Subject: Robot arm for our spray booths

Hello,

Our booths finish small furniture and metal fittings, and we can't find enough people to spray them. We need a six-axis industrial robot arm that carries an automatic spray gun and stands on its own stand. Between paint runs it will also drill and drive screws with other tools. We would take 200 a year.

The arm must carry a 6 kg tool, with its centre of mass up to 100 mm in front of the tool face and 80 mm off its axis. The work hangs between 400 and 1,400 mm above the floor. At 900 mm the tool face must reach 1,300 mm from the axis on which the arm turns, and at the top and bottom 1,000 mm. It must turn through 300°. The three large axes need 130°/s and the wrist axes 200°/s. For screws it must return to a point within ±0.1 mm.

The feet have a floor space of 1,350 mm square, on concrete that you may drill. Arm and stand together may weigh 400 kg.

The tool face must follow ISO 9409-1-40-4-M6. Our guns have a round spigot, 16 mm in diameter and 20 mm long. The control cabinet, with the motor drives, is a separate job and runs on 220 V AC.

If the power fails, the arm must stay where it is. If the control fails, the three large axes must run into mechanical stops. The air is full of water-based paint mist, so the drives must be closed in, and no cable may hang near the gun. The booths are not classed as explosive areas.

We know you as a builder of machines in small batches. Please plan without permanent metal moulds or press dies, because none will be made for this job.

Regards,
Production engineering

## Design

**What the shoulder has to hold**

The work is centred 900 mm above the floor, so I put the shoulder axis at 919 mm. It lies 170 mm ahead of the turning axis J1. The upper arm is 590 mm long, the forearm 580 mm to the wrist centre, and the tool face 100 mm further on.

The worst static case is the arm stretched out level. My mass estimates are 34 kg for the upper arm at 0.3 m from the shoulder, 13.5 kg for the elbow at 0.6 m, 7 kg for the forearm at 1.0 m and 3 kg for the wrist at 1.2 m. The 6 kg tool acts at 1.37 m. That makes 37.1 kg·m × 9.81 = 364 N·m at J2.

I could put the elbow's drive at the shoulder and work the elbow through a parallel link. That takes 7.8 kg off the elbow and saves 7.8 × 9.81 × 0.59 = 45 N·m. It also adds open joints in paint mist and limits the elbow's travel. A size 40 cycloidal reducer is rated at 412 N·m, so J2 holds the load without a link or a balancer, and I leave both out. The margin is 48 N·m, which 8 kg more at the elbow would use up. From the elbow outward the castings are therefore aluminium.

**Three large joints**

J2 has a 1.5 kW motor of 4.78 N·m and a ratio of 121, which gives 578 N·m before losses. The reducer is the limit. J3 needs about 93 N·m, and its size 20 reducer is rated at 167 N·m behind a 750 W motor. Both motors lie inside the barrels of their joints, under caps. The upper arm hangs on one side, so it comes off with its hub screws. A fork would be stiffer but would trap the barrel. The price is a twist of 29.5 kg × 9.81 × 0.13 m = 38 N·m, which a box section with 7 mm walls, open only at the conduit's two mouths, takes at under 10 MPa of shear.

J1 carries no weight in its direction of turning, but it must let the harness through. A motor on the axis would block that, so it stands 91.5 mm behind. A 26-tooth pinion turns a 96-tooth centre gear on a hollow 32.54:1 reducer, 120:1 in all. Less a fifth for losses, rated torque is 230 N·m and peak 690 N·m. With about 45 kg·m² at full reach, that is 15 rad/s², or 0.17 s to full speed, leaving out the rotor. At 148°/s all three motors run just under 3,000 rpm.

**A wrist too small for its motors**

A 100 W motor with brake and encoder is 108 mm long, and the wrist barrel is 96 mm across. So the J5 and J6 motors lie across the forearm, and belts under the side covers drive the wrist. J5 has a strain wave unit in one cheek and a thin 65 × 85 mm bearing in the other. J6 goes on through a cross shaft, a mitre pair and a third strain wave unit. Its motor therefore has to turn whenever J5 moves, and the control must allow for that.

With the tool's centre of mass 0.215 m from the wrist centre, J4 and J5 each need about 14 N·m, against 34 and 22. J6 needs 6 × 9.81 × 0.08 = 4.7 N·m of its 7.8. These motors run above their rated 3,000 rpm: J5's turns at 5,430 rpm for 222°/s. At constant power it still gives 0.32 × 3,000/5,430 × 147 = 26 N·m before losses.

**Running out of travel**

J1 turns ±165°, and its stops act 1° later. At the 181 mm stop radius this leaves 88 mm between the lug's two end positions, or 60 mm after the lug's own width. Two 20 mm buffers fit there with a block between them; two 40 mm ones don't. Full speed brings about 150 J, too much for 20 mm of polyurethane. The block therefore stands on a mild steel neck, 11 mm thick and 30 mm wide, which yields right through at about 8 kN. The steel then hardens as it bends; I estimate that it bends 7 mm and that the force peaks at 17 kN. That needs about 500 MPa of a steel that breaks at 360 to 510. A bent block is replaced.

J2 has room for 40 mm buffers. I estimate 24 kN there, or 2.7 kN·m on a lever of 113 mm. In the arm's lug that is about 90 MPa, and in the arm's box at mid-length about 25 MPa. A drive that still pushes isn't counted yet. J2's 1,029 N·m adds about 120 J to its 135, and J1's 690 N·m about 50 J, so buffers, neck and lugs must be worked out again. Swivel and upper arm are ductile iron because they take these blows. J4 has a steel dog that meets a cushioned pin. J5 and J6 have no hard stops.

**Leads through turning joints**

The harness rises through a 45 mm steel tube in J1. It then passes the shoulder in a 36 mm conduit, runs up a channel in the upper arm and enters the elbow. Leads outside the forearm would hang near the gun, so the wrist leads go through J4's hollow reducer, in an acetal tube of 17 mm bore. Clips on both sides of J1 leave 0.6 m free, and at J4 0.5 m. That is a twist of 275 and 350° a metre, and the leads are made for 360. J4 has 3% to spare, so its free length must measure at least 487 mm.

**The stand**

A welded pedestal on four square tubes stands on a platform 1,100 mm square. I could bolt the pedestal straight to the floor. But the J1 stop's 17 kN at 181 mm is a twist of 3.1 kN·m. On four anchors 325 mm from the axis that is 2.4 kN each; on the platform's, 776 mm out, it is 1.0 kN. Anchors are needed in any case: friction at 0.2 holds about 490 N·m, less than J1's peak torque.

**Making 200 a year without dies**

The housings are sand castings, mostly with 1.2° of draft, and with 3 mm of stock where they are machined. The base is cast iron. Hood, caps, covers, elbow, forearm and wrist body are A356 aluminium. The stand is laser-cut plate and sawn tube. Its top plate is faced, tapped and reamed after welding, because welding would pull a finished seat out of true. Motors, reducers, belts, bearings and seals are bought.

**Putting it together and getting back in**

Platform and pedestal are welded and bolted together first. The J1 reducer goes under the swivel, the base joins from below, and this unit is set on two pins and bolted down. The hood follows, and the J1 motor is lowered through it into mesh. Then come the J2 drive, the upper arm, the elbow built on the bench, and the forearm. Then the harness goes in, the lids and covers are closed, and the tool flange and the gun come last.

For service, the J1 motor lifts out through the hood's lid, and a lid in the elbow opens on both J4 pulleys. The wrist motors' own leads part at couplers under a hatch in the forearm.

**Check against the request**

- Payload 6 kg: met on estimated masses; J2 is the tightest, at 364 of 412 N·m.
- Reach: met, with 1,437 mm at 900 mm height, 1,348 at the top and 1,132 at the bottom, against 1,300, 1,000 and 1,000. But at the bottom the gun then points 62° down; held level there, it reaches only about 975 mm. Legs 10 mm shorter would give about 1,015; please say if you need it.
- Turning 300°: met, 330°.
- Speed: met, with 148°/s on the large axes and 222, 222 and 360°/s at the wrist, against 130 and 200.
- Return within ±0.1 mm: to be tested. The J1 gears alone have 0.2 mm of play, or 0.12 mm at full reach, so screws should be approached from one side. The reducers' play comes on top and must be added up first.
- Floor space: met, 1,100 × 1,210 mm over the foot plates, of 1,350 square.
- Mass: met by estimate, 345 of 400 kg.
- Tool face and gun spigot: met, with four M6 on 40 mm, a 25 mm pilot and a 16 mm bore. A 6 mm pin stays pressed in the face's dowel hole, so every other tool needs a hole for it.
- Drilling and driving screws: not shown. J6 has 7.8 − 4.7 = 3.1 N·m left, and the arm has no lead or air line for a tool. Please give me the tools' thrust, torque and supply.
- Supply: met; the motors are for 220 V drives.
- Holding without power: every motor has a brake; J2's must be rated for 364/121 = 3.0 N·m; to be tested at full load.
- Stops on the large axes: fitted; their forces are to be worked out with the drives pushing, then tested.
- Closed against mist: every drive is covered; to be tested, together with the heat of the enclosed motors.
- No cable near the gun: met; the leads end inside the forearm. The gun's air and paint hoses are not fitted and have no way through the arm, so the booth must lead them outside it.

The elbow's offset is only 60 mm, which keeps it compact. But with the forearm fully down, the wrist centre is 166 mm from the shoulder barrel. The tool face takes 100 mm of that, so even the gun, 132 mm long with its holder, can strike the barrel and the program must prevent it. The arm isn't purged and must never go into an explosive area.

design.py (build123d, millimetres) builds the pieces and their assembly, and ends with product, the parts list, where each made piece names the folder of its shop programs. Its other words: bodies: what moves as one, the first standing still; joins: how the copies of a body hold; joints: a tree, each at 0 in the pose drawn; couples: gears, screws, belts and cables; cables: drawn only; order: each copy with the way it comes from, and how far; show: about six seconds of the product at work; stands: false if it is held, hung or bolted down; mounted: what a wall, door or bench holds; yearly: how many are made in a year; spec: the ratings, loads, sizes and flows of such a product; drives: what moves each axis; tools: tool points with their payload. Part 1 of 5:

FILE: design.py
"""Six-axis industrial robot, 6 kg payload, with a spray gun, on a pedestal and a platform."""

import math
from collections import namedtuple
from functools import cache

from build123d import *


# Axes. In each link's frame x points forward, y to the motor side and z up.
SHOULDER_X, SHOULDER_Z = 170, 365  # J2 from the middle of the foot
ARM_LENGTH = 590  # J2 to J3
ELBOW_OFFSET = 60  # J3 to J4
FOREARM_LENGTH = 580  # J3 to the wrist centre
FLANGE_X = 100  # wrist centre to the tool face
POSE = {"J1": -21, "J2": 10, "J3": 6, "J4": 25, "J5": 73, "J6": 0}
TRAVEL = {"J1": (-165, 165), "J2": (-58, 85), "J3": (-100, 70), "J4": (-175, 175), "J5": (-122.5, 122.5), "J6": (-360, 360)}

# Hard stops. At full speed and reach with the payload, J1 brings 150 J, J2 135 J with the arm's fall, and J3 20 J.
# The buffers of J2 and J3 give a third of their length, at 24 and 11 kN. J1's range leaves no room for a long one:
# its buffer gives a third at 45 J, and the stop block's mild steel neck then bends 7 mm and holds the force to 17 kN. A bent block is replaced.
OVERRUN = 1  # degrees past the controller's limits, where the buffers are touched
Buffer = namedtuple("Buffer", "d length stud")
BUFFERS, STUD_LENGTH = {"J1": Buffer(25, 20, 6), "J2": Buffer(30, 40, 8), "J3": Buffer(20, 15, 6)}, 10
Stop = namedtuple("Stop", "joint end angle radius lean")  # a buffer on a rib of the swivel or elbow, at that angle from upright, and its lug on the upper arm; a long one leans along the lug's path
STOPS = [Stop("J2", 0, -54, 118, 29), Stop("J2", 1, -54, 118, 29), Stop("J3", 0, -29, 124, 0), Stop("J3", 1, -148, 85, 0)]
STOP_RIB, J2_RIB_FOOT = {"J2": 42, "J3": 26}, (88, 24)  # thickness at the buffers; where the J2 rib's foot ends in the barrel
Lug = namedtuple("Lug", "wide heel foot tip high root spread")  # widths at face and heel; lengths at foot and tip; its root's depth, and how far that runs on along the hub
STOP_LUGS, ROOT_FILLET = {"J2": Lug(25, 20, 36, 16, 30, 26, 56), "J3": Lug(20, 10, 32, 14, 24, 22, 0)}, 4

# Shop practice
DRAFT = 1.2
STOCK = 3  # on cast faces that are machined
PLAY = 0.04  # a pilot in its bore, off the pilot
PRESS = 0.02
LEAD = 0.6  # lead-in chamfer
DIAMOND_PLAY, DIAMOND_LAND, DIAMOND_ANGLE = 0.02, 0.2, 30  # a diamond pin's head: under size, its two lands in diameters, slope of its flats
PITCH = {3: 0.5, 4: 0.7, 5: 0.8, 6: 1, 8: 1.25, 10: 1.5, 12: 1.75, 32: 1.5}
TAP_DRILL = {3: 2.5, 4: 3.3, 5: 4.2, 6: 5, 8: 6.8, 10: 8.5, 12: 10.2, 32: 30.5}
CLEARANCE = {3: 3.4, 4: 4.5, 5: 5.5, 6: 6.6, 8: 9, 10: 11, 12: 13.5}
COUNTERBORE = {3: 6.5, 4: 8, 5: 10, 6: 11, 8: 15, 10: 18, 12: 22}
COUNTERSINK = {3: 6.8, 4: 9, 5: 11.3, 6: 13.5}
HEAD = {3: (5.5, 2.5), 4: (7, 3), 5: (8.5, 4), 6: (10, 5), 8: (13, 6), 10: (16, 8), 12: (18, 10)}  # ISO 4762: head, key
SHEET, THIN_SHEET = 4.76, 3.04  # connector plate and J4 motor plate; wrist motor plates and lids
ZERO_HOLE = (4, 4)  # in pairs across J4, J5 and J6: pins in them line up at the axis's zero

# Platform and pedestal
PLATFORM, PLATFORM_TOP, DECK_T = 1100, 180, 9.53
RAIL, RAIL_WALL = 70, 4
CROSS_RAIL_Y = 150
VENT = 8  # in each closed tube, for welding
TAB_LENGTH, TAB_T, ANCHOR_D = 125, 6.35, 14
PEDESTAL, SOLE, PLATE_T = 400, 550, 12.7
LEG, LEG_WALL, LEG_LENGTH = 80, 4, 350
SOLE_BOLTS, NUT_T = 230, 10.8
HAND_HOLE, HAND_LID = (250, 200, 90), (280, 230, 105)  # in the top plate, to reach the harness and the J1 screws
TRAY_HIGH, TRAY_WALL, TRAY_FILLET, TRAY_DRAFT, TRAY_GAP, GLUE_LINE = 40, 2, 14, 4, 1.5, 0.1  # lines the hand hole under the harness's loop
TOP_T, TOP_ISLAND = 11.7, 248  # the top plate is faced after welding, but for a ring inside the base
RAIL_LENGTH = PLATFORM - 2 * RAIL
POST_LENGTH = PLATFORM_TOP - DECK_T - TAB_T
SOLE_TOP = PLATFORM_TOP + PLATE_T
STAND_TOP = SOLE_TOP + LEG_LENGTH + TOP_T

# Base
FOOT, FOOT_T, FOOT_CORNER = 360, 18, 30
FOOT_SCREWS = (133, 164)
FOOT_DOWEL, FOOT_DOWELS = (8, 16), [(160, -80), (-160, 80)]  # a round one and a diamond pin
BASE_R, BASE_TOP, BASE_WALL = 150, 162, 11
BASE_DECK = (82, 100)  # underside, and seat of the J1 carrier
BOX_BACK, BOX_HALF, BOX_TOP = -205, 80, 152
BOX_WINDOW, BOX_WINDOW_Z = (124, 82), 75
PANEL, PANEL_Z, SOCKET_Y, SOCKET_CUTOUT = (152, 122), 85, 40, (35, 65)  # size 10B connectors
HOUSING, SOCKET_HIGH, INSERT_DEPTH = (43, 73), 29, 15
PLUG_HIGH, PLUG_END, PLUG_GLAND_Y, SUPPLY_D = 84, 108, 12, 20
STOP_BLOCK, STOP_BLOCK_X, STOP_BLOCK_Z = (30, 84, 10), -184, 126  # its foot lies in a pocket of the box
STOP_FOOT, STOP_HIGH, J1_BUFFER_R, J1_BUFFER_Z = 14, 61, 181, 173
STOP_NECK, NECK_FILLET = (11, 20), 6.35  # thickness and height
CELL, CELL_X, SADDLE_PINCH = (14.5, 50), 12.5, 0.3  # ER14505, lying level in a pocket of the box
CELL_POCKET, CELL_POCKET_AT, CELL_LID = (62, 92, 26), (-167, 85), (72, 114, 5)
CELLS_AT, BOARD_Y = (3, -23), 23  # cells and board stand side by side on the lid
BOARD, BOARD_HOLES = (42, 56, 1.6), [(-17, 0), (17, 0)]
CELL_PLUGS, BACKUP_PLUGS, BOARD_PLUG_HIGH = [(8, -22), (-8, -22)], [(x, y) for y in (22, 10) for x in (-9, 0, 9)], 8  # a plug for each cell and each encoder
EARTH_BAR, EARTH_BAR_Y, EARTH_WAYS = (72, 9, 8), -39, [(6.5 * (k - 3.5), 0) for k in range(8)]  # on the connector plate
STANDOFF, STANDOFF_D, STANDOFFS = 10, 4.2, [(0, BOARD_Y + x) for x, _ in BOARD_HOLES]
CLAMP_PAD, CLAMP_X, EARTH_Y = (30, 92), -102, -39  # under the deck, for the harness's clip and the earth screw
PClip = namedtuple("PClip", "bore reach wide wall legs screw", defaults=(12, 2.3, 1.8, 5))  # DIN 3016; reach: from the bundle to the screw
HARNESS_CLIP, ELBOW_CLIP, WRIST_CLIP = PClip(22, 18), PClip(17, 16), PClip(12, 13.5)  # round bundles of 23, 18 and 13 mm
CONDUIT_CLIP = PClip(35, 30, 20, 3, 2.4, 8)  # in each mouth of the upper arm
J1_OUTLET_R, J1_OUTLET_Z, J1_OUTLET_ANGLE, WELL_DRAIN_ANGLE, BASE_PLUG = 41, 91, 60, 110, (12, 12)
LUG_PALM, LUG_TUBE, LUG_LENGTH, LOCK_WASHER = (5.3, 8.5, 1.7), (3.1, 4.8, 7), 20, (5.3, 10, 0.6)  # on the earth screw
LUG_REACH = LUG_LENGTH - LUG_PALM[1] / 2

# Swivel
RIM_R, RIM_Z = 166, (163, 183)
LUG_R, LUG_WIDTH, LUG_FILLET = 193, 28, 8  # long enough for the whole face of a buffer
DRUM_R, DRUM_X, DRUM_TOP = 150, -15, 255
NOTCH = (50, -85)  # corner of the step beside the arm's hub
ZERO_PIN_R, ZERO_PIN_ANGLE = 144, -44
J1_SEAT, J1_MOTOR_Z, GEAR_ROOM_TOP = 148, 215, 194
GEAR_MODULE, PINION_TEETH, CENTRE_TEETH, GEAR_WIDTH, BACKLASH = 1.5, 26, 96, 14, 0.1
PINION_LENGTH, PINION_HUB = 32, 32
J1_MOTOR_X = -GEAR_MODULE * (PINION_TEETH + CENTRE_TEETH) / 2
TUBE_D, TUBE_BORE, TUBE_TOP, TUBE_FLANGE = 45, 39, 218, (72, 4)
EDGE_BUSH = (34, 44, 2.5, 8)  # in each end of the tube: bore, rim, its height, depth
CENTRE_BEARING, CENTRE_BOSS, CENTRE_BOSS_TOP = (60, 78, 10), 112, 217  # 6812, over the centre gear
TUBE_SEAL, TUBE_SEAL_Z = (45, 62, 8), 205.5
J1_INLET_Z, J1_VENTS = 200, [(0, 47), (-40, -25)]
BRACKET, BRACKET_X, BRACKET_Z, SWIVEL_CLIP_Z = (40, 20, 5, 40), -8, 223, 232  # of the swivel's clip: legs, wall, length
BRACKET_PAD, BRACKET_PAD_Y = (42, 18), -40
HOOD_X, HOOD_Z, HOOD_FLANGE, HOOD_HIGH = -56, 258, (192, 152, 40), 116
HOOD_WINDOW, HOOD_LID, HOOD_ROOF = (156, 90, 8), (168, 114, 21), 8  # the J1 motor lifts out through it
HOOD_GLAND = (-40, -72, 300)
SHOULDER_R, SHOULDER_SEAM, SHOULDER_CAP = 97, 85, 57
CAP_LUG, CAP_LUG_HIGH = (28, 20), 18  # under the shoulder's cap, to lever it off: width, and how far it stands out

# Upper arm
ARM_INNER, ARM_OUTER, ARM_EDGE, ARM_WALL = -100, -158, 20, 7
ARM_PARTING = ARM_INNER - 2
CHANNEL_TOP, CHANNEL_HALF, CHANNEL_Z = -185, 31, (124, 466)
MOUTH, MOUTH_EDGE, MOUTH_NOTCH = (44, 62), 13, 19  # from a clip's seat to the mouth's outer end, and to the end of its notch
CLIP_SEATS = [(-153, 88, 25), (-153, 502, -28)]  # in the two mouths: y, z, and the conduit's slope

# Elbow
ELBOW_R, ELBOW_SEAM, ELBOW_CAP = 75, 79, 32
ELBOW_BACK, ELBOW_FRONT, ELBOW_TOP, ELBOW_HALF, ELBOW_NARROW = -84, 137, 170, 57, 41
ELBOW_SHELF, ELBOW_STEP, ELBOW_BROW, BROW_TOP, NOSE_R = 118, 50, 104, 168, 60
ELBOW_GLAND = (-12, -75, 122)
REAR_COVER, REAR_COVER_Z, BULGE_Y = (106, 136, 12), 98, -30
ELBOW_CLIP_Z = 68  # all eight leads pass this clip on the rear face
ELBOW_WINDOW, ELBOW_WINDOW_Z = (80, 104), 109
J4_SEAT, J4_PLATE_X, J4_BELT_X = 120, 71, 89
J4_LUG, J4_LUG_Z, J4_LUG_Y = (10, 16), 86.5, (24, 30, 36)  # the motor plate's lugs stand beside the belt; y of their tips, screws and seats' ends
TENSION_BAR = (58, 10)  # on the J4 motor plate: length and square
BELT_HATCH_AT, BELT_HATCH_LEAN = (59, 94, 100), 9  # beside both J4 pulleys: y, x and z
BELT_HATCH = [(12, 54, 8), (-11, 54, 8), (-11, 2, 5), (-26, -4, 5), (-26, -48, 8), (2, -48, 8), (12, -26, 8)]
BELT_LID = [(21, 63, 10), (-20, 63, 10), (-20, 14, 5), (-35, 4, 8), (-35, -57, 10), (8, -57, 10), (21, -28, 10)]
ADAPTER_D, ADAPTER_T, ADAPTER_PILOT = 106, 12, 64
GUIDE_D, GUIDE_BORE, GUIDE_LENGTH, GUIDE_FLANGE = 20, 17, 76, (36, 3)
J4_STOP_R, J4_STOP_ANGLE, J4_STOP_PIN = 68, 135, (8, 40)
J4_STOP_BUSH, BUSH_PINCH = (18, 30), 0.2
DOG, DOG_FIN, DOG_FILLET, DOG_SEAT_R = (36, 12, 11), (3, 22), 6.35, 49.5  # on the adapter, opposite the pin
FOREARM_DOWEL, FOREARM_DOWEL_R = (4, 10), 39  # a diamond pin beside the adapter's pilot
CHIN, CHIN_X = (22, 8), 129  # the boss under the nose: width, and how far it stands out

# Forearm, from the wrist centre. Rows: x, half width, half height, corner radius
FOREARM_ROWS = [(-422, 38, 38, 36), (-295, 38, 38, 36), (-258, 42, 38, 30), (-210, 64, 40, 7), (-170, 65, 42, 7), (0, 65, 50, 7)]
FOREARM_WALL, FOREARM_FLANGE_T = 6, 9
FOREARM_HATCH, HATCH_TAPER, HATCH_RIM = (122, 56, 8), (30, 7), 8  # in the underside, at the wrist leads' clip and couplers
HATCH_AT, HATCH_SLOPE = (-43, -188), 2.7  # z and x
BRIDGE, CLIP_BRIDGE, COUPLER_BRIDGE = (18, 12, 3), (-10, -240), (-22, -186)  # cast across the forearm over the hatch: z and x of their seats
COUPLER_D, COUPLER_LENGTHS, COUPLER_NOSE = 9.5, (32, 24), (7, 9)  # size 0 push-pull, socket and plug; they pass the J4 guide beside three leads
COUPLER_X, COUPLER_Y = -167, (9, 20)  # where they part, and where power and signal lie on each side
FORK_SIDE, FORK_GAP, FORK_CROTCH = 62, 34.5, -68
CHEEK_BORE, J5_SEAT, WRIST_BEARING_Y, BEARING_FLOAT = 85, 40, -37, 0.5
MOTOR_WINDOW, PLATE_SCREWS_X, WRIST_BELT_Y = (44, 62), 27.5, 81
COVER_BACK, COVER_HIGH, COVER_LIP, COVER_WALL = -200, 31, 5, 3.5
COVER_RAMP = {"J5": -174, "J6": -130}  # where each side cover reaches its full height
COVER_PANEL, COVER_HUB = (26, 1.5), (46, 2.5)  # the long panel and the round pad on each cover: width and height

# Wrist and tool
WRIST_R, WRIST_HALF, WRIST_NOSE = 48, 33, 58
WRIST_BORE, WRIST_WEB = 47, 6
WRIST_TOOLING = (81, 2, 70)  # holes that hold the wrist body on a spigot in that bore: circle, count and angle
WRIST_BEARING, SHAFT_BEARING = (65, 85, 10), (10, 22, 6)  # 6813 and 6900
TRUNNION_PILOT, TRUNNION_LENGTH, TRUNNION_BOSS = 6, 21.5, (32, 29)
SHAFT_SEAL, TRUNNION_SEAL, J6_SEAL = (10, 19, 7), 43.5, 38  # round the mitre gears' grease: a lip seal, and the bores of two O-rings
SEAL_TRACK_D = SHAFT_SEAL[0] - 0.05  # on the cross shaft, to DIN 3760: within h11, hardened and plunge-ground; the inner bearing slips over it
WRIST_GREASE = [(150, 8), (230, -14)]  # inlet and outlet: angle from upright, y
MITRE_MODULE, MITRE_TEETH, MITRE_FACE, MITRE_BORE = 1.5, 20, 6, 8
MITRE_FRONT, MITRE_BACK, MITRE_HUB, MITRE_SCREW_Z = 11, 28, 20, 5  # faces from the apex; set screw from the back
FLANGE_D, FLANGE_PILOT, FLANGE_PCD, FLANGE_DOWEL = 50, 25, 40, 6  # ISO 9409-1-40-4-M6
TOOL_DOWEL, TOOL_DOWEL_DEPTH = (FLANGE_DOWEL, 12), 7
HOLDER_D, HOLDER_T, HOLDER_STEM, HOLDER_LENGTH = 56, 6, 28, 48
Circlip = namedtuple("Circlip", "shaft thick groove slot lug back hole gap")  # DIN 471
CLIP_10, CLIP_65 = Circlip(10, 1, 9.6, 1.1, 3.3, 1.8, 1.5, 2.4), Circlip(65, 2.5, 62, 2.65, 7.8, 6.3, 3, 7)
GUN_RING, GUN_LENGTH, GUN_SPIGOT, GUN_SCREW = (36, 56), 84, (16, 20), (5, 6)
CONDUIT_D, GLAND_THREAD, GLAND_LENGTH, GLAND_BORE, GLAND_NUT = 36, 32, 16, 27, 43
COLLAR, FITTING_BEND, FITTING_DROOP = 22, 34, 20

# Servo motors, each with brake and absolute encoder
Motor = namedtuple("Motor", "name square flange pilot pilot_high pcd screw shaft shaft_length stator brake encoder plug grams")
MOTOR_1500 = Motor("AC servo motor 1.5 kW 220 V 7.5 A, 4.78 N m, 3000 rpm, flange 110, sealed shaft", 110, 12, 95, 4, 130, 8, 19, 45, 100, 35, 30, 18, 6500)
MOTOR_750 = Motor("AC servo motor 750 W 220 V 4 A, 2.39 N m, 3000 rpm, flange 80, sealed shaft", 80, 8, 70, 3, 90, 5, 19, 35, 85, 35, 25, 14, 3100)
MOTOR_200 = Motor("AC servo motor 200 W 220 V 1.5 A, 0.64 N m, 3000 to 6000 rpm, flange 60", 60, 7, 50, 3, 70, 4, 11, 30, 60, 32, 22, 12, 1300)
MOTOR_100 = Motor("AC servo motor 100 W 220 V 1.1 A, 0.32 N m, 3000 to 6000 rpm, flange 40", 40, 5, 30, 2.5, 46, 3, 8, 25, 60, 28, 20, 9, 700)
KEYED_SHAFT, SHAFT_SHOULDER, SHAFT_THREAD = 19, 5, 16
KEY = (6, 20, 3.5, 2.8)  # DIN 6885 on the 19 mm shafts: width, length, depth in the shaft, depth in the hub

# Cycloidal reducers, from the output face: lengths of nose, flange and spigot; rings are (circle, count, thread)
Cycloid = namedtuple("Cycloid", "name ratio output body flange_d nose flange spigot case rings motor_at grams")
RV_50C = Cycloid("cycloidal reducer, hollow, size 50C, 32.54 to 1, 490 N m, with output seal and centre gear", 32.54, 150, 182, 222, 23, 25, 16, (204, 8, 10), [(120, 9, 10)], 0, 14600)
RV_40E = Cycloid("cycloidal reducer size 40E, 121 to 1, 412 N m, with output seal and input gear", 121, 144, 160, 190, 23.5, 24, 28.5, (175, 16, 6), [(108, 12, 8), (62, 6, 8)], 90, 9300)
RV_20E = Cycloid("cycloidal reducer size 20E, 121 to 1, 167 N m, with output seal and input gear", 121, 108, 122, 147, 19.5, 20, 25.5, (135, 16, 5), [(82, 12, 6), (50, 6, 6)], 77, 4700)
INPUT_D, INPUT_Z, OUTPUT_THREAD = 32, 10, 20
CENTRE_HUB, CENTRE_BORE, CENTRE_Z = 60, 48, 46  # the centre gear's shaft
SPIGOT_GAP, CORD, GROOVE_DEPTH, NIPPLE_THREAD = 0.3, 2, 1.6, 5.5
GREASE_PLUG = (6, 6)  # thread and length, in each grease outlet
J2_PORTS, J3_PORT = (0, 180), -105  # from upright: J2's outlet and drain, and J3's outlet

# A barrel joint: its reducer, motor, and where they lie along y
Barrel = namedtuple("Barrel", "reducer motor output_y radius wall seam cap cap_edge cap_screw dish pin")
SHOULDER = Barrel(RV_40E, MOTOR_1500, -122, SHOULDER_R, 9, SHOULDER_SEAM, SHOULDER_CAP, 30, 5, 66, 8)
ELBOW = Barrel(RV_20E, MOTOR_750, -118, ELBOW_R, 8, ELBOW_SEAM, ELBOW_CAP, 16, 4, 51, 6)
HUB_GRIP, HUB_WEB, HUB_PILOT, CAP_WALL, CAP_LIP, CAP_ANGLE = 18, 26, 3.5, 5, 8, 15

# Hollow strain wave units, from the flange's seat
Wave = namedtuple("Wave", "name ratio od flange case body depth out_z length bore shaft out_d out_ring in_d in_pcd grams")
WAVE_20 = Wave("strain wave reducer, hollow shaft unit size 20, 80 to 1, 34 N m, bore 21", 80, 95, 8, (84, 12, 3), 74, 25.5, 19, 51.5, 21, 26, 62, (46, 8, 4), 34, 27.5, 1380)
WAVE_17 = Wave("strain wave reducer, hollow shaft unit size 17, 80 to 1, 22 N m, bore 19", 80, 84, 7, (74, 12, 3), 64, 28.5, 20, 56.5, 19, 24, 54, (40, 12, 3), 32, 25.5, 1000)
OUTPUT_PILOT = 2
WAVE_14 = "strain wave reducer, shaft input unit 14, square flange, 80 to 1, 7.8 N m"
J6_RATIO, J6_BODY, J6_DEPTH, J6_FLANGE_T, J6_NOSE, J6_OUT, J6_OUT_D, J6_RING = 80, 48, 22, 8, 52, 20, 45, (33, 8, 3)

# HTD 3M belts: teeth of the driven pulley, of the motor's pulley and of the belt
BELT_PITCH, BELT_WIDTH, BELT_BACK, BELT_LAND = 3, 9, 0.8, 0.38
BELTS = {"J4": (48, 30, 84), "J5": (44, 24, 137), "J6": (24, 24, 90)}
BELT_TOOTH = [(-0.95, 0), (-0.55, 1.05), (0.55, 1.05), (0.95, 0)]
PULLEY_HUB, PULLEY_FLANGE, PULLEY_FACE = 7.5, 1.2, 10.3
PULLEY_GROOVE, PULLEY_DEPTH, PULLEY_TIP = 1.9, 1.28, 0.3  # HTD 3M: the groove's diameter and depth, the radius of the teeth's tips
PULLEY_MIDDLE = PULLEY_HUB + PULLEY_FLANGE + PULLEY_FACE / 2
PULLEY_LENGTH = PULLEY_HUB + 2 * PULLEY_FLANGE + PULLEY_FACE
CUP_WEB, CUPS = 4.5, {"J4": (WAVE_20, 9.5, 21), "J5": (WAVE_17, 10.5, 16)}  # pulleys on the reducers' inputs: height, bore
J4_ADJUST, WRIST_ADJUST = (5.5, 1.5), (1.5, 1.5)  # how far a motor slides from where its belt is taut: slacker, tighter
FLAT, SET_SCREW = (0.5, 6.35), (4, 4)  # depth and length of a flat; thread and length of its screw


def pitch_radius(teeth):
    return teeth * BELT_PITCH / (2 * math.pi)


def belt_centres(joint):
    """The distance between the axes at which that joint's belt is taut."""
    big, small, teeth = BELTS[joint]
    r1, r2, centres = pitch_radius(big), pitch_radius(small), 100
    for _ in range(8):
        lean = math.asin((r1 - r2) / centres)
        centres = (teeth * BELT_PITCH - math.pi * (r1 + r2) - 2 * lean * (r1 - r2)) / (2 * math.cos(lean))
    return centres


J4_MOTOR_Z = ELBOW_OFFSET + belt_centres("J4")
J5_MOTOR_X, J6_MOTOR_X = -belt_centres("J5"), -belt_centres("J6")
ADAPTER_X = J4_SEAT + WAVE_20.out_z
ADAPTER_END = ADAPTER_T + 3
FOREARM_BACK = ADAPTER_X + ADAPTER_T - FOREARM_LENGTH
J5_OUTPUT_Y = J5_SEAT + WAVE_17.flange - WAVE_17.out_z
PINION_TOP = J1_MOTOR_Z - SHAFT_SHOULDER
BRACKET_Y = -HARNESS_CLIP.bore / 2 - HARNESS_CLIP.wall

# Where the links stand
AT_FLOOR = Location()
AT_BASE = Pos(0, 0, STAND_TOP)
AT_SWIVEL = AT_BASE * Rot(0, 0, POSE["J1"])
AT_SHOULDER = AT_SWIVEL * Pos(SHOULDER_X, 0, SHOULDER_Z)
AT_ARM = AT_SHOULDER * Rot(0, POSE["J2"], 0)
AT_ARM_TOP = AT_ARM * Pos(0, 0, ARM_LENGTH)
AT_ELBOW = AT_ARM_TOP * Rot(0, POSE["J3"], 0)
AT_FOREARM = AT_ELBOW * Pos(FOREARM_LENGTH, 0, ELBOW_OFFSET) * Rot(POSE["J4"], 0, 0)
AT_WRIST = AT_FOREARM * Rot(0, POSE["J5"], 0)


# ---------------------------------------------------------------- planes, patterns and features

def top(z, x=0, y=0):
    return Plane((x, y, z), (1, 0, 0), (0, 0, 1))


def under(z, x=0, y=0):
    return Plane((x, y, z), (1, 0, 0), (0, 0, -1))


def near(y, x=0, z=0):
    return Plane((x, y, z), (1, 0, 0), (0, -1, 0))


def far(y, x=0, z=0):
    return Plane((x, y, z), (1, 0, 0), (0, 1, 0))


def front(x, z=0, y=0):
    return Plane((x, y, z), (0, 1, 0), (1, 0, 0))


def rear(x, z=0, y=0):
    return Plane((x, y, z), (0, -1, 0), (-1, 0, 0))


def within(frame, plane):
    """That plane, given in the frame's coordinates."""
    return Plane(frame.location * plane.location)


def spoke(angle, y=0, x=0, z=0):
    """Across an axis along y, with x on the radius at that angle from upright."""
    up, ahead = polar(1, angle)
    return Plane((x, y, z), (ahead, 0, up), (0, 1, 0))


def rim(radius, angle, z, plane=Plane.XY):
    """On a round face about that plane's normal."""
    return within(plane, Plane((*polar(radius, angle), z), polar(1, angle + 90), polar(1, angle)))


def polar(radius, angle):
    return radius * math.cos(math.radians(angle)), radius * math.sin(math.radians(angle))


def ring(circle, count, start=0):
    return [polar(circle / 2, start + 360 * k / count) for k in range(count)]


def corners(x, y):
    return [(x, y), (-x, y), (-x, -y), (x, -y)]


def oblong(width, height, radius, x=0, y=0):
    return [(x + u, y + v, radius) for u, v in corners(width / 2, height / 2)]


def inset(depth):
    """How far a drafted wall leans in over that depth."""
    return abs(depth) * math.tan(math.radians(DRAFT))


def rounded(outline):
    """A wire through corners (u, v) or (u, v, radius)."""
    points, spans = [Vector(*c[:2]) for c in outline], []
    for k, (p, c) in enumerate(zip(points, outline)):
        a, b = (points[k - 1] - p).normalized(), (points[(k + 1) % len(points)] - p).normalized()
        radius, half = c[2] if len(c) > 2 else 0, math.radians(a.get_angle(b)) / 2
        reach = radius / math.tan(half)
        spans.append((p + a * reach, p + (a + b).normalized() * (radius / math.sin(half) - radius), p + b * reach) if radius else (p,))
    edges = []
    for span, after in zip(spans, spans[1:] + spans[:1]):
        if len(span) == 3:
            edges.append(Edge.make_three_point_arc(*span))
        edges.append(Edge.make_line(span[-1], after[0]))
    return Wire(edges)


def section(outline, plane=Plane.XY):
    face = Face(rounded(outline))
    return plane * (face if face.normal_at().Z > 0 else -face)


def turned(profile, plane=Plane.XY, mode=Mode.ADD):
    """Revolves a profile of (radius, height) or (radius, height, fillet) about the plane's normal."""
    revolve(section(profile, Plane(plane.origin, plane.x_dir, -plane.y_dir)), Axis(plane.origin, plane.z_dir), mode=mode)


def rod(diameter, low, high, plane=Plane.XY, points=((0, 0),), mode=Mode.ADD):
    with Locations(plane.offset(low)):
        with Locations(*points):
            Cylinder(diameter / 2, high - low, align=(Align.CENTER, Align.CENTER, Align.MIN), mode=mode)


def sleeve(bore, outside, low, high, edge=0, plane=Plane.XY, mode=Mode.ADD):
    r, big = bore / 2, outside / 2
    wall = [(big - edge, low), (big, low + edge), (big, high - edge), (big - edge, high)] if edge else [(big, low), (big, high)]
    turned([(r, low), *wall, (r, high)], plane, mode)


def prism(outline, low, high, plane=Plane.XY, mode=Mode.ADD):
    extrude(section(outline, plane.offset(low)), high - low, dir=plane.z_dir, mode=mode)


def boss(face, high, edge=0, taper=DRAFT, mode=Mode.ADD):
    """A drafted extrusion of a face, with its far edge rounded."""
    with BuildPart() as pad:
        extrude(face, high, taper=taper)
        if edge:
            fillet(pad.faces().sort_by(Axis(face.center(), face.normal_at()))[-1].edges(), edge)
    add(pad.part, mode=mode)


def cushion(outline, plane, ahead, behind, edge, mode=Mode.ADD):
    """A slab that is drafted both ways from its parting plane, with round edges."""
    with BuildPart() as slab:
        boss(section(outline, plane), ahead, edge)
        boss(-section(outline, plane), behind, edge)
    add(slab.part, mode=mode)


def blend(radius):
    """Rounds the inside corners that the last feature has left."""
    fillet(edges(Select.NEW), radius)


def stud(diameter, high, plane, edge=0, mode=Mode.ADD):
    turned([(0, 0), (diameter / 2, 0), (diameter / 2 - inset(high), high, edge), (0, high)], plane, mode)


def two_circles(r1, r2, centres):
    """The outline round a circle at the origin and one further along x."""
    lean = math.degrees(math.asin((r1 - r2) / centres))
    (a, b), (c, d) = polar(r1, 90 - lean), polar(r2, 90 - lean)
    return Wire([Edge.make_three_point_arc((a, b), (-r1, 0), (a, -b)), Edge.make_line((a, -b), (centres + c, -d)),
                 Edge.make_three_point_arc((centres + c, -d), (centres + r2, 0), (centres + c, d)), Edge.make_line((centres + c, d), (a, b))])


# Machined features. Each lies on a plane whose normal points out of the metal, toward the tool.
Facing = namedtuple("Facing", "note plane size band high island", defaults=(0, 7, 0))  # size: a diameter, or (length, width); band: only so much of its rim is metal
Bore = namedtuple("Bore", "note plane d depth cored floor lead", defaults=(0, None, LEAD))  # cored: as cast; floor: the floor's inner diameter, None if it has none
Holes = namedtuple("Holes", "note plane points d depth kind above", defaults=("drill", 0))  # drill, flat, ream, ream out (to the drill's point), tap, or tap through
Notches = namedtuple("Notches", "note plane points width high")  # open toward the rim
Undercut = namedtuple("Undercut", "note plane inner outer depth width")
CORNER = 9.525  # what the largest end mill leaves
POINT = 0.3  # of a 118 degree drill, in diameters


def tap_drill_depth(cut):
    return cut.depth + (3 if cut.kind == "tap" else 2) * PITCH[cut.d]


def holes(cut):
    d, deep = cut.d, cut.depth
    if cut.kind.startswith("tap"):
        core, end = TAP_DRILL[d], tap_drill_depth(cut)
        profile = [(d / 2, -deep), (core / 2, -deep), (core / 2, -end), (0, -end - POINT * core * (d < GLAND_THREAD))]
    elif cut.kind == "ream":
        profile = [(d / 2, -deep), (d / 2 - 0.1, -deep), (d / 2 - 0.1, -deep - 1), (0, -deep - 1 - POINT * (d - 0.2))]
    elif cut.kind == "ream out":
        profile = [(d / 2, -deep), (d / 2 - 0.1, -deep), (0, -deep - POINT * (d - 0.2))]
    else:
        profile = [(d / 2, -deep), (0, -deep - POINT * d * (cut.kind == "drill"))]
    with BuildPart() as tool:
        turned([(0, cut.above + 0.5), (d / 2, cut.above + 0.5), *profile])
    with Locations(cut.plane):
        with Locations(*cut.points):
            add(tool.part, mode=Mode.SUBTRACT)


def countersink(m, plane):
    """90 degrees, for ISO 10642."""
    turned([(0, 0), (COUNTERSINK[m] / 2, 0), (0, -COUNTERSINK[m] / 2)], plane, Mode.SUBTRACT)


def machine(cuts):
    """Takes the features out of the piece that is being built."""
    for cut in cuts:
        if isinstance(cut, Holes):
            holes(cut)
        elif isinstance(cut, Facing) and isinstance(cut.size, tuple):
            prism(oblong(*cut.size, CORNER), 0, cut.high, cut.plane, Mode.SUBTRACT)
        elif isinstance(cut, Facing):
            turned([(cut.island / 2, 0), (cut.size / 2, 0), (cut.size / 2, cut.high), (cut.island / 2, cut.high)], cut.plane, Mode.SUBTRACT)
        elif isinstance(cut, Bore):
            r = cut.d / 2
            mouth_edge = [(r + cut.lead, 0.01), (r + cut.lead, 0), (r, -cut.lead)] if cut.lead else [(r, 0.01)]
            turned([(0, 0.01), *mouth_edge, (r, -cut.depth), (0, -cut.depth)], cut.plane, Mode.SUBTRACT)
        elif isinstance(cut, Notches):
            with BuildSketch(cut.plane) as slots:
                for x, y in cut.points:
                    SlotCenterPoint((1.1 * x, 1.1 * y), (x, y), cut.width)
            extrude(slots.sketch, cut.high, dir=cut.plane.z_dir, mode=Mode.SUBTRACT)
        else:
            turned([(cut.inner / 2, -cut.depth), (cut.outer / 2, -cut.depth), (cut.outer / 2, -cut.depth - cut.width), (cut.inner / 2, -cut.depth - cut.width)], cut.plane, Mode.SUBTRACT)


def casting(body, room, cuts):
    with BuildPart() as piece:
        add(body)
        if room:
            add(room, mode=Mode.SUBTRACT)
        machine(cuts)
    return piece.part


# ---------------------------------------------------------------- screws

# plane: the joint face, its normal toward the heads; grip: from there to the heads
Screws = namedtuple("Screws", "at plane points m length grip finish norm", defaults=("blackened steel", "ISO4762"))
ORANGE = "#f5834a paint"


def case_y(joint):
    """Where a barrel's face bears on its reducer's flange."""
    return joint.output_y + joint.reducer.nose + joint.reducer.flange


def motor_y(joint):
    return joint.output_y + joint.reducer.motor_at


def motor_wall(joint):
    """The wall between a barrel's reducer and its motor."""
    return motor_y(joint) - case_y(joint) - joint.reducer.spigot - SPIGOT_GAP


def cap_points(joint):
    return ring(2 * joint.radius - joint.cap_screw - 11, 4, -CAP_ANGLE)


def case_seal(reducer):
    return reducer.body - 9


def case_points(reducer):
    circle, count, _ = reducer.case
    return ring(circle, count, 180 / count)


def dowel_point(reducer):
    """A dowel fills half of this hole in the reducer's flange; the zero pin enters the other half, through the arm."""
    return [(-reducer.case[0] / 2, 0)]


def motor_points(motor):
    return ring(motor.pcd, 4, 45)


def input_z(wave):
    return wave.out_z + 1 - wave.length


def barrel_screws(name, joint, at_case, at_hub, case_length, motor_length, input_length):
    reducer, (outer, inner) = joint.reducer, joint.reducer.rings
    return {
        f"{name} case screw": Screws(at_case, near(case_y(joint)), case_points(reducer), reducer.case[2], case_length, reducer.flange - reducer.case[2] - 1),
        f"{name} hub screw": Screws(at_hub, near(joint.output_y), ring(*outer[:2], 15) + ring(*inner[:2]), outer[2], 30, HUB_GRIP, ORANGE),
        f"{name} motor screw": Screws(at_case, far(motor_y(joint)), motor_points(joint.motor), joint.motor.screw, motor_length, joint.motor.flange),
        f"{name} gear screw": Screws(at_case, near(motor_y(joint) - joint.motor.shaft_length), [(0, 0)], 6, input_length, reducer.motor_at - joint.motor.shaft_length - INPUT_Z),
        f"{name} cap screw": Screws(at_case, far(joint.seam), cap_points(joint), joint.cap_screw, 4 * joint.cap_screw, CAP_LIP, ORANGE)}


def clip_screw(at, plane, clip):
    """The bundle runs along that plane's y, over its origin."""
    return Screws(at, plane, [(clip.reach, 0)], clip.screw, 2 * clip.screw, clip.legs)


def belt_phases(joint):
    """The angles from the line of centres at which the two pulleys' grooves take the belt's teeth."""
    big, small, _ = BELTS[joint]
    lean = math.asin((pitch_radius(big) - pitch_radius(small)) / belt_centres(joint))
    tangent, run = 90 - math.degrees(lean), belt_centres(joint) * math.cos(lean)
    return (tangent + 180 / big) % (360 / big), (tangent + (run / BELT_PITCH - 0.5) * 360 / small) % (360 / small)


# Each belt's frame: its driven pulley at the origin, the motor toward +x, the motor's shaft along +z
AT_BELT = {"J4": AT_ELBOW * Plane((J4_BELT_X, 0, ELBOW_OFFSET), (0, 0, 1), (1, 0, 0)).location,
           "J5": AT_FOREARM * Plane((0, WRIST_BELT_Y, 0), (-1, 0, 0), (0, 1, 0)).location,
           "J6": AT_FOREARM * Plane((0, -WRIST_BELT_Y, 0), (-1, 0, 0), (0, -1, 0)).location}
AT_DRIVEN = {joint: at * Rot(0, 0, belt_phases(joint)[0]) for joint, at in AT_BELT.items()}
AT_DRIVER = {joint: at * Pos(belt_centres(joint), 0, 0) * Rot(0, 0, belt_phases(joint)[1]) for joint, at in AT_BELT.items()}
AT_J4_INPUT = AT_DRIVEN["J4"] * Pos(0, 0, J4_SEAT - J4_BELT_X)
AT_J5_INPUT = AT_DRIVEN["J5"] * under(J5_SEAT + WAVE_17.flange - WRIST_BELT_Y).location
AT_ADAPTER = AT_FOREARM * front(ADAPTER_X - FOREARM_LENGTH).location
AT_PANEL = AT_BASE * rear(BOX_BACK, PANEL_Z).location
CELL_LID_SEAT = far(BOX_HALF + 2 - inset(CELL_POCKET_AT[1] + STOCK), *CELL_POCKET_AT).rotated((DRAFT, 0, 0))
AT_CELL_LID = AT_BASE * CELL_LID_SEAT.location
DOG_SEAT = rim(DOG_SEAT_R, J4_STOP_ANGLE + 180, ADAPTER_T / 2)
BELT_LID_SEAT = far(*BELT_HATCH_AT).rotated((BELT_HATCH_LEAN, 0, 0))
HATCH_SEAT = under(*HATCH_AT).rotated((0, HATCH_SLOPE, 0))
CONDUIT_SEATS = [Plane((0, y, z), (-1, 0, 0), (0, *polar(1, 180 - slope))) for y, z, slope in CLIP_SEATS]
TENSION_BAR_X, TENSION_BAR_Z = J4_PLATE_X + TENSION_BAR[1] / 2, J4_MOTOR_Z + motor_points(MOTOR_200)[0][1]

SOLE_POINTS = [(x * SOLE_BOLTS, y * SOLE_BOLTS) for x in (-1, 0, 1) for y in (-1, 0, 1) if x or y]
SOCKET_HOLES = corners(16, 41.5)  # size 10B housing
HOOD_POINTS = [(-50, 69), (0, 69), (50, 69), (-50, -69), (-20, -69), (52, -69)]
COVER_POINTS = [(46, 0), *((x, side * z) for x, z in ((0, 46), (-60, 42.5), (-126, 38.5), (-186, 33)) for side in (1, -1))]
J4_PLATE_POINTS = [(J4_LUG_Y[1], 0), (-J4_LUG_Y[1], 0)]
WRIST_PLATE_POINTS = [(PLATE_SCREWS_X, 0), (-PLATE_SCREWS_X, 0)]
WASHER_T, END_WASHER = 2.5, (28, 6.35)
SCREWS = {
    "Sole bolt": Screws(AT_FLOOR, top(PLATFORM_TOP), SOLE_POINTS, 12, 40, PLATE_T + WASHER_T, "stainless steel"),
    "Foot screw": Screws(AT_BASE, top(0), corners(*FOOT_SCREWS) + corners(*FOOT_SCREWS[::-1]), 12, 30, FOOT_T),
    "Hand lid screw": Screws(AT_BASE, under(-TOP_T), corners(45, 108) + [(133, 0), (-133, 0)], 5, 12, THIN_SHEET),
    "Stop screw": Screws(AT_BASE, top(STOP_BLOCK_Z, STOP_BLOCK_X), [(0, 31), (0, -31)], 8, 25, STOP_FOOT),
    "Panel screw": Screws(AT_BASE, rear(BOX_BACK, PANEL_Z), corners(69, 54), 5, 12, SHEET),
    "Socket screw": Screws(AT_PANEL, top(SHEET), [(x + side * SOCKET_Y, y) for side in (1, -1) for x, y in SOCKET_HOLES], 4, 8, 4, "zinc steel"),
    "Cell lid screw": Screws(AT_BASE, CELL_LID_SEAT, corners(16, 52), 4, 10, THIN_SHEET),
    "Clip screw": Screws(AT_CELL_LID, under(0, *CELLS_AT), [(0, 0)], 3, 5, 1.5),
    "Earth bar screw": Screws(AT_PANEL, under(0, 0, EARTH_BAR_Y), [(31, 0), (-31, 0)], 4, 12, EARTH_BAR[2], "zinc steel"),
    "Board screw": Screws(AT_CELL_LID, under(THIN_SHEET - STANDOFF, 0, BOARD_Y).rotated((0, 0, 90)), BOARD_HOLES, 3, 6, BOARD[2]),
    "J1 case screw": Screws(AT_SWIVEL, under(J1_SEAT), case_points(RV_50C), 10, 40, RV_50C.flange),
    "J1 carrier screw": Screws(AT_BASE, under(BASE_DECK[1]), ring(*RV_50C.rings[0][:2]), 10, 35, BASE_DECK[1] - BASE_DECK[0]),
    "Tube screw": Screws(AT_BASE, under(BASE_DECK[0]), ring(60, 4, 45), 4, 12, TUBE_FLANGE[1]),
    "Base clip screw": clip_screw(AT_BASE, under(BASE_DECK[0], CLAMP_X).rotated((0, 0, 90)), HARNESS_CLIP),
    "Swivel clip screw": clip_screw(AT_SWIVEL, Plane((0, BRACKET_Y, SWIVEL_CLIP_Z), (-1, 0, 0), (0, 1, 0)), HARNESS_CLIP),
    "Lower conduit clip screw": clip_screw(AT_ARM, CONDUIT_SEATS[0], CONDUIT_CLIP),
    "Upper conduit clip screw": clip_screw(AT_ARM, CONDUIT_SEATS[1], CONDUIT_CLIP),
    "Elbow clip screw": clip_screw(AT_ELBOW, Plane((ELBOW_BACK, 0, ELBOW_CLIP_Z), (0, 0, -1), (-1, 0, 0)), ELBOW_CLIP),
    "Forearm clip screw": clip_screw(AT_FOREARM, under(*CLIP_BRIDGE).rotated((0, 0, 90)), WRIST_CLIP),
    "Coupler clip screw": Screws(AT_FOREARM, under(*COUPLER_BRIDGE).rotated((0, 0, 90)), [(0, 0)], 3, 8, 1.5),
    "Forearm lid screw": Screws(AT_FOREARM, HATCH_SEAT, [(x, side * y) for x, y in ((-65, 15), (0, 32), (65, 22)) for side in (1, -1)], 3, 10, THIN_SHEET, ORANGE),
    "Bracket screw": Screws(AT_SWIVEL, top(BRACKET_Z, BRACKET_X, BRACKET_PAD_Y), [(12, 0), (-12, 0)], 5, 12, BRACKET[2]),
    "Earth screw": Screws(AT_BASE, under(BASE_DECK[0], CLAMP_X, EARTH_Y), [(0, 0)], 5, 10, LUG_PALM[2] + LOCK_WASHER[2], "zinc steel"),
    "J1 motor screw": Screws(AT_SWIVEL, top(J1_MOTOR_Z, J1_MOTOR_X), motor_points(MOTOR_750), 5, 20, MOTOR_750.flange),
    "Pinion screw": Screws(AT_SWIVEL, under(PINION_TOP - PINION_LENGTH, J1_MOTOR_X), [(0, 0)], 6, 16, END_WASHER[1], norm="ISO10642"),
    "Hood screw": Screws(AT_SWIVEL, top(HOOD_Z, HOOD_X), HOOD_POINTS, 5, 16, CAP_LIP, ORANGE),
    "Hood lid screw": Screws(AT_SWIVEL, top(HOOD_Z + HOOD_HIGH, HOOD_X), corners(56, 50.5) + [(0, 50.5), (0, -50.5)], 4, 10, THIN_SHEET, ORANGE),
    **barrel_screws("J2", SHOULDER, AT_SHOULDER, AT_ARM, 30, 25, 45),
    **barrel_screws("J3", ELBOW, AT_ELBOW, AT_ARM_TOP, 25, 16, 45),
    "Rear cover screw": Screws(AT_ELBOW, rear(ELBOW_BACK, REAR_COVER_Z), corners(46.5, 55) + [(46.5, 0), (-46.5, 0)], 4, 12, COVER_LIP, ORANGE),
    "J4 case screw": Screws(AT_ELBOW, front(J4_SEAT, ELBOW_OFFSET), case_points(WAVE_20), 3, 16, WAVE_20.flange),
    "J4 pulley screw": Screws(AT_J4_INPUT, under(input_z(WAVE_20)), ring(WAVE_20.in_pcd, 6), 3, 8, CUP_WEB),
    "J4 plate screw": Screws(AT_ELBOW, rear(J4_PLATE_X, J4_LUG_Z), J4_PLATE_POINTS, 5, 12, SHEET),
    "J4 motor screw": Screws(AT_ELBOW, rear(J4_PLATE_X - SHEET, J4_MOTOR_Z), motor_points(MOTOR_200)[2:], 4, 12, MOTOR_200.flange),
    "Tension bar screw": Screws(AT_ELBOW, rear(J4_PLATE_X, J4_MOTOR_Z), motor_points(MOTOR_200)[:2], 4, 20, MOTOR_200.flange + SHEET),
    "Tension screw": Screws(AT_ELBOW, top(BROW_TOP, TENSION_BAR_X), [(0, 0)], 5, 25, 0, ORANGE, "ISO10642"),
    "Belt lid screw": Screws(AT_ELBOW, BELT_LID_SEAT, [(16.5, 46), (-15.5, 46), (16.5, -16), (-30.5, -10), (-30.5, -42), (0, -52.5)], 3, 10, THIN_SHEET, ORANGE),
    "Dog screw": Screws(AT_ADAPTER, DOG_SEAT, [(12, 0), (-12, 0)], 4, 20, DOG[2], norm="ISO10642"),
    "Guide screw": Screws(AT_ADAPTER, top(ADAPTER_END), ring(28, 2), 3, 8, GUIDE_FLANGE[1]),
    "Adapter screw": Screws(AT_ADAPTER, top(0), ring(*WAVE_20.out_ring[:2]), 4, 12, 7),
    "Forearm screw": Screws(AT_FOREARM, front(FOREARM_BACK), ring(92, 12, 15), 4, 16, FOREARM_FLANGE_T - 1, ORANGE),
    "J5 case screw": Screws(AT_FOREARM, far(J5_SEAT), case_points(WAVE_17), 3, 12, WAVE_17.flange),
    "J5 output screw": Screws(AT_WRIST, near(J5_OUTPUT_Y), ring(*WAVE_17.out_ring[:2]), 3, 10, WRIST_WEB),
    "J5 pulley screw": Screws(AT_J5_INPUT, under(input_z(WAVE_17)), ring(WAVE_17.in_pcd, 6), 3, 8, CUP_WEB, norm="ISO10642"),
    "J5 plate screw": Screws(AT_FOREARM, far(FORK_SIDE, J5_MOTOR_X), WRIST_PLATE_POINTS, 4, 10, THIN_SHEET),
    "J6 plate screw": Screws(AT_FOREARM, near(-FORK_SIDE, J6_MOTOR_X), WRIST_PLATE_POINTS, 4, 10, THIN_SHEET),
    "J5 motor screw": Screws(AT_FOREARM, near(FORK_SIDE, J5_MOTOR_X), motor_points(MOTOR_100), 3, 8, MOTOR_100.flange),
    "J6 motor screw": Screws(AT_FOREARM, far(-FORK_SIDE, J6_MOTOR_X), motor_points(MOTOR_100), 3, 8, MOTOR_100.flange),
    "J5 cover screw": Screws(AT_FOREARM, far(FORK_SIDE), COVER_POINTS, 3, 10, COVER_LIP, ORANGE),
    "J6 cover screw": Screws(AT_FOREARM, near(-FORK_SIDE), COVER_POINTS, 3, 10, COVER_LIP, ORANGE),
    "Trunnion screw": Screws(AT_WRIST, near(-WRIST_HALF), ring(55, 6, 30), 3, 30, TRUNNION_LENGTH),
    "J6 case screw": Screws(AT_WRIST, front(WRIST_NOSE), corners(26, 26), 4, 16, J6_FLANGE_T),
    "Flange screw": Screws(AT_WRIST, front(WRIST_NOSE + J6_OUT), ring(*J6_RING[:2], 22.5), 3, 10, 6),
    "Tool screw": Screws(AT_WRIST, front(FLANGE_X), ring(FLANGE_PCD, 4, 45), 6, 16, HOLDER_T, "stainless steel"),
}


def tapped(name, plane=None, through=0):
    """The threads that those screws go into; through: the wall, where they pass through it."""
    s = SCREWS[name]
    depth = through + 2 * PITCH[s.m] if through else math.ceil(s.length - s.grip + 2 * PITCH[s.m])
    return Holes(f"M{s.m} for the {name.lower()}s", plane or s.plane, s.points, s.m, depth, "tap through" if through else "tap")


def passing(name, plane, wall, above=0):
    s = SCREWS[name]
    return Holes(f"clearance for the {name.lower()}s", plane, s.points, CLEARANCE[s.m], wall + 0.5, "drill", above)


def seats(name, plane, above):
    s = SCREWS[name]
    return Holes(f"seats of the {name.lower()}s", plane, s.points, COUNTERBORE[s.m], 0, "flat", above)


def port(note, plane, plug, depth):
    """A drilled way, with the thread of its plug or nipple."""
    m, length = plug
    return [Holes(note, plane, [(0, 0)], TAP_DRILL[m], depth), Holes(f"thread of the {note}", plane, [(0, 0)], m, length + 4, "tap")]


def zero_hole(joint, plane):
    return Holes(f"zero pin of {joint}", plane, [(0, 0)], *ZERO_HOLE, "ream out")


# ---------------------------------------------------------------- hard stops

def stop_angle(joint, end):
    return TRAVEL[joint][end] + (OVERRUN if end else -OVERRUN)


def stop_side(stop):
    """The side of its rib that a buffer is on. At J2 the lug moves, at J3 the rib."""
    return 1 if (stop.joint == "J3") == bool(stop.end) else -1


def buffer_seat(stop, x=0, z=0):
    """On the drafted flank of its rib, just clear of the arm."""
    y, side, (across, draft) = ARM_INNER + 1 + BUFFERS[stop.joint].d / 2, stop_side(stop), polar(1, DRAFT)
    flank_plane = within(spoke(stop.angle, y, x, z), top(0, stop.radius, side * STOP_RIB[stop.joint] / 2).rotated((0, 0, side * stop.lean)))
    return within(flank_plane, Plane((0, -side * inset(y), 0), (1, 0, 0), (0, side * across, -draft)))


def j1_buffer_seat(end):
    """In the stop block's frame, square to the swivel's lug as it arrives."""
    gap = LUG_WIDTH / 2 + BUFFERS["J1"].length
    seat = near(gap, J1_BUFFER_R, J1_BUFFER_Z) if end else far(-gap, J1_BUFFER_R, J1_BUFFER_Z)
    return within(top(-STOP_BLOCK_Z, -STOP_BLOCK_X).rotated((0, 0, stop_angle("J1", end))), seat)


def buffer_thread(joint, seat):
    m = BUFFERS[joint].stud
    return Holes(f"M{m} for a buffer", seat, [(0, 0)], m, STUD_LENGTH + 2 * PITCH[m], "tap")

def rib_flank(stop):
    """Its outer and its inner corner."""
    (u, v), r = polar(1, stop.lean), BUFFERS[stop.joint].d / 2
    return [(stop.radius + k * u, STOP_RIB[stop.joint] / 2 + k * v, 5) for k in (r + 4, -r - 4)]


def stop_rib(stop, x=0, z=0, foot=()):
    """It reaches from just beyond the parting plane, over the reducer's flange, to the arm."""
    half = [*rib_flank(stop), *foot]
    cushion(half + [(u, -v, radius) for u, v, radius in half[::-1]], spoke(stop.angle, 0, x, z), 10, -ARM_INNER - 1, 1.5)


def lug_place(stop):
    """A lug's plane on the arm, and the corners of its foot, of which the first two bound the face that strikes."""
    lug, side, turn = STOP_LUGS[stop.joint], stop_side(stop), stop_angle(stop.joint, stop.end)
    angle, seat = stop.angle + side * stop.lean, Vector(stop.radius, STOP_RIB[stop.joint] / 2).rotate(Axis.Z, -stop.lean)
    plane = spoke(angle - turn, ARM_PARTING) if stop.joint == "J2" else spoke(angle + turn, ARM_PARTING, 0, ARM_LENGTH)
    face, inner = seat.Y - inset(ARM_PARTING) + BUFFERS[stop.joint].length, seat.X - lug.wide / 2 - 1
    heel, curl = face + lug.foot, lug.foot * (face + lug.foot / 2) / stop.radius
    return plane, [(inner, side * face, 3), (inner + lug.wide, side * face, 3), (inner + lug.heel - curl, side * heel, 3), (inner - curl, side * heel, 3)]


def stop_lug(stop):
    (plane, foot), side, lug = lug_place(stop), stop_side(stop), STOP_LUGS[stop.joint]
    face = foot[0][1]
    with BuildPart() as horn:
        boss(section(foot, plane), lug.high, 1.5)
        prism([(face + side * lug.foot, 2), (face + side * lug.foot, lug.high), (face + side * lug.tip, lug.high)], 0, 2 * stop.radius, within(plane, front(0)), Mode.SUBTRACT)
    add(horn.part)


def lug_root(stop, mode=Mode.ADD):
    """Ties a lug into the arm's hub or wall."""
    (plane, (a, b, c, d)), side, lug = lug_place(stop), stop_side(stop), STOP_LUGS[stop.joint]
    boss(-section([(a[0] - lug.root, a[1] - side * lug.spread, 3), b, c, (d[0] - lug.root / 2, d[1] + side * lug.root / 2, 3)], plane), lug.root, 2, mode=mode)


# ---------------------------------------------------------------- base

@cache
def base_body():
    inner = BASE_R - BASE_WALL
    with BuildPart() as base:
        boss(section(oblong(FOOT, FOOT, FOOT_CORNER), top(-STOCK)), STOCK + FOOT_T + 2, 4, taper=2)
        turned([(0, FOOT_T - 2), (BASE_R + 1.5, FOOT_T - 2), (BASE_R - 1.5, BASE_TOP + STOCK), (0, BASE_TOP + STOCK)])
        fillet([e for e in base.edges(Select.LAST) if abs(e.center().Z - FOOT_T - 2) < 0.1], 8)
        box_length = -BOX_BACK + 6 - 90
        boss(section(oblong(box_length, 2 * BOX_HALF + 4, 9, -90 - box_length / 2), top(-STOCK)), STOCK + BOX_TOP, 4)
        blend(5)
        boss(section(oblong(18, 22, 3, BASE_R - 3), top(FOOT_T - 2)), BASE_TOP - FOOT_T - 8, 2)  # zero mark
        blend(2)
        floor, pad = BASE_DECK[1] - 4, RV_50C.output / 2 + 10
        turned([(0, floor + 10), (pad, floor + 10, 2), (pad + 2, floor, 4), (inner - 2, floor, 6), (inner + 0.5, BASE_TOP + 10), (0, BASE_TOP + 10)], mode=Mode.SUBTRACT)  # well of the reducer
        boss(section(oblong(inner - pad + 8, 20, 3, (inner + pad) / 2), top(floor - 2).rotated((0, 0, J1_OUTLET_ANGLE))), 8, 2)  # over the grease outlet
    return base.part


@cache
def base_room():
    """Cable room under the deck and in the connector box"""
    inner, deck = BASE_R - BASE_WALL, BASE_DECK[0]
    with BuildPart() as room:
        turned([(0, -10), (inner, -10), (inner - 2, deck + 1, 8), (78, deck + 1), (74, deck - STOCK), (0, deck - STOCK)])
        prism(oblong(*BOX_WINDOW, 8), BASE_R + 3, 20 - BOX_BACK, rear(0, BOX_WINDOW_Z))
        prism(oblong(BOX_WINDOW[0] - 8, 48, 8), 100, BASE_R + 20, rear(0, deck - 23))
        prism(oblong(*CLAMP_PAD, 9, CLAMP_X), deck - STOCK, deck + 2, mode=Mode.SUBTRACT)
        prism(oblong(*CELL_POCKET[:2], 5), -CELL_POCKET[2], 10, CELL_LID_SEAT)
    return room.part


BASE_HOLDS = Holes("holes that hold the casting on the mill, plugged, not shown", under(BASE_DECK[0] + 1), ring(224, 6, 30), BASE_PLUG[0], 18, "tap through")
J1_OUTLET = port("J1 grease outlet, not shown", rim(BASE_R, J1_OUTLET_ANGLE, J1_OUTLET_Z), BASE_PLUG, BASE_R - J1_OUTLET_R)
BASE_HOLES = [*J1_OUTLET, tapped("Cell lid screw"), Holes("drain of the well, not shown", rim(BASE_R, WELL_DRAIN_ANGLE, BASE_DECK[1] - 2), [(0, 0)], 6, BASE_WALL + 10)]
BASE_CUTS = [
    BASE_HOLDS,
    Facing("foot", under(0, -15), (FOOT + 50, FOOT + 20)),
    Holes("dowels of the foot, not shown", under(0), [(x, -y) for x, y in FOOT_DOWELS], FOOT_DOWEL[0] + PRESS, FOOT_DOWEL[1] / 2 + 1, "ream"),
    Facing("underside of the deck", under(BASE_DECK[0]), 160, 80, 5),
    tapped("Tube screw"),
    Bore("seat of the tube's O-ring, not shown", under(BASE_DECK[0]), TUBE_D + 2 * GROOVE_DEPTH, 1.4 * CORD, 0, 0, 0.3),
    Facing("seat of the clip and the earth lug, not shown", under(BASE_DECK[0], CLAMP_X), (CLAMP_PAD[0] + 4, CLAMP_PAD[1] + 4), 0, 5),
    *(tapped(name, through=14) for name in ("Base clip screw", "Earth screw")),
    Facing("rim", top(BASE_TOP), 2 * BASE_R + 10, 20),
    Facing("pad of the reducer", top(BASE_DECK[1] + 3), RV_50C.output + 28, 18, 5),
    Bore("pilot of the carrier", top(BASE_DECK[1] + 3), RV_50C.output, 3, RV_50C.output, 0),
    Bore("bore of the cable tube", top(BASE_DECK[1]), TUBE_D, BASE_DECK[1] - BASE_DECK[0] + 1),
    passing("J1 carrier screw", top(BASE_DECK[1]), BASE_DECK[1] - BASE_DECK[0]),
    Holes("way of the grease from under the carrier, not shown", top(BASE_DECK[1]), [polar(J1_OUTLET_R, J1_OUTLET_ANGLE)], TAP_DRILL[8], BASE_DECK[1] - J1_OUTLET_Z + 1),
    Facing("seat of the stop block", top(STOP_BLOCK_Z, STOP_BLOCK_X), (STOP_BLOCK[0] + 0.1, STOP_BLOCK[1] + 0.1), 0, BOX_TOP - STOP_BLOCK_Z + 1),
    tapped("Stop screw", through=STOP_BLOCK_Z - BOX_WINDOW_Z - BOX_WINDOW[1] / 2),
    Holes("zero pin of J1", top(BASE_TOP), [polar(ZERO_PIN_R, ZERO_PIN_ANGLE)], 5, 10, "ream"),
    seats("Foot screw", top(FOOT_T), 3),
    passing("Foot screw", top(FOOT_T), FOOT_T),
    Facing("face of the connector box", rear(BOX_BACK, BOX_TOP / 2), (2 * BOX_HALF + 20, BOX_TOP + 20)),
    tapped("Panel screw"),
]


def make_base():
    return casting(base_body(), base_room(), BASE_CUTS + BASE_HOLES)


# ---------------------------------------------------------------- swivel, hood and caps

def barrel_body(joint, x=0, z=0):
    low, high, r = case_y(joint) - STOCK, joint.seam + STOCK, joint.radius + 1
    turned([(0, low), (r - inset(low), low), (r, 0), (r - inset(high), high), (0, high)], far(0, x, z))


def barrel_room(joint, x=0, z=0):
    """The motor's room and the reducer's recess, with the wall between them"""
    seat, recess, plane = motor_y(joint), joint.reducer.body / 2 - STOCK, far(0, x, z)
    floor, pilot, inner = case_y(joint) + joint.reducer.spigot - STOCK, joint.motor.pilot / 2 - STOCK, joint.radius - joint.wall
    with BuildPart() as room:
        turned([(0, seat + STOCK), (inner, seat + STOCK, 4), (inner, joint.seam + 10), (0, joint.seam + 10)], plane)
        rod(2 * joint.cap_screw + 8, joint.seam - 24, joint.seam + STOCK + 1, plane, cap_points(joint), Mode.SUBTRACT)
        turned([(0, case_y(joint) - 10), (recess, case_y(joint) - 10), (recess, floor, 3), (pilot, floor), (pilot, seat + 10), (0, seat + 10)], plane)
    add(room.part)


def notch(grow, mode):
    x, y = NOTCH[0] - grow, NOTCH[1] + grow
    prism([(x, y, 12 + grow), (x - 4, -2 * RIM_R), (2 * RIM_R, -2 * RIM_R), (2 * RIM_R, y)], RIM_Z[0], DRUM_TOP + 20, mode=mode)


def gable(low, high, reach=200):
    """Top and bottom are drafted from the parting plane y = 0"""
    fall = inset(reach)
    prism([(0, low), (reach, low + fall), (reach, high - fall), (0, high), (-reach, high - fall), (-reach, low + fall)], -reach, reach, front(0), Mode.INTERSECT)


def gabled_disc(radius, low, high, edge=0, x=0):
    with BuildPart() as disc:
        rod(2 * radius, low - 1, high + 1, top(0, x).rotated((0, 0, 180)))
        gable(low, high)
        if edge:
            fillet([e for e in disc.edges().filter_by(GeomType.ELLIPSE) if e.center().Z > (low + high) / 2], edge)
    add(disc.part)
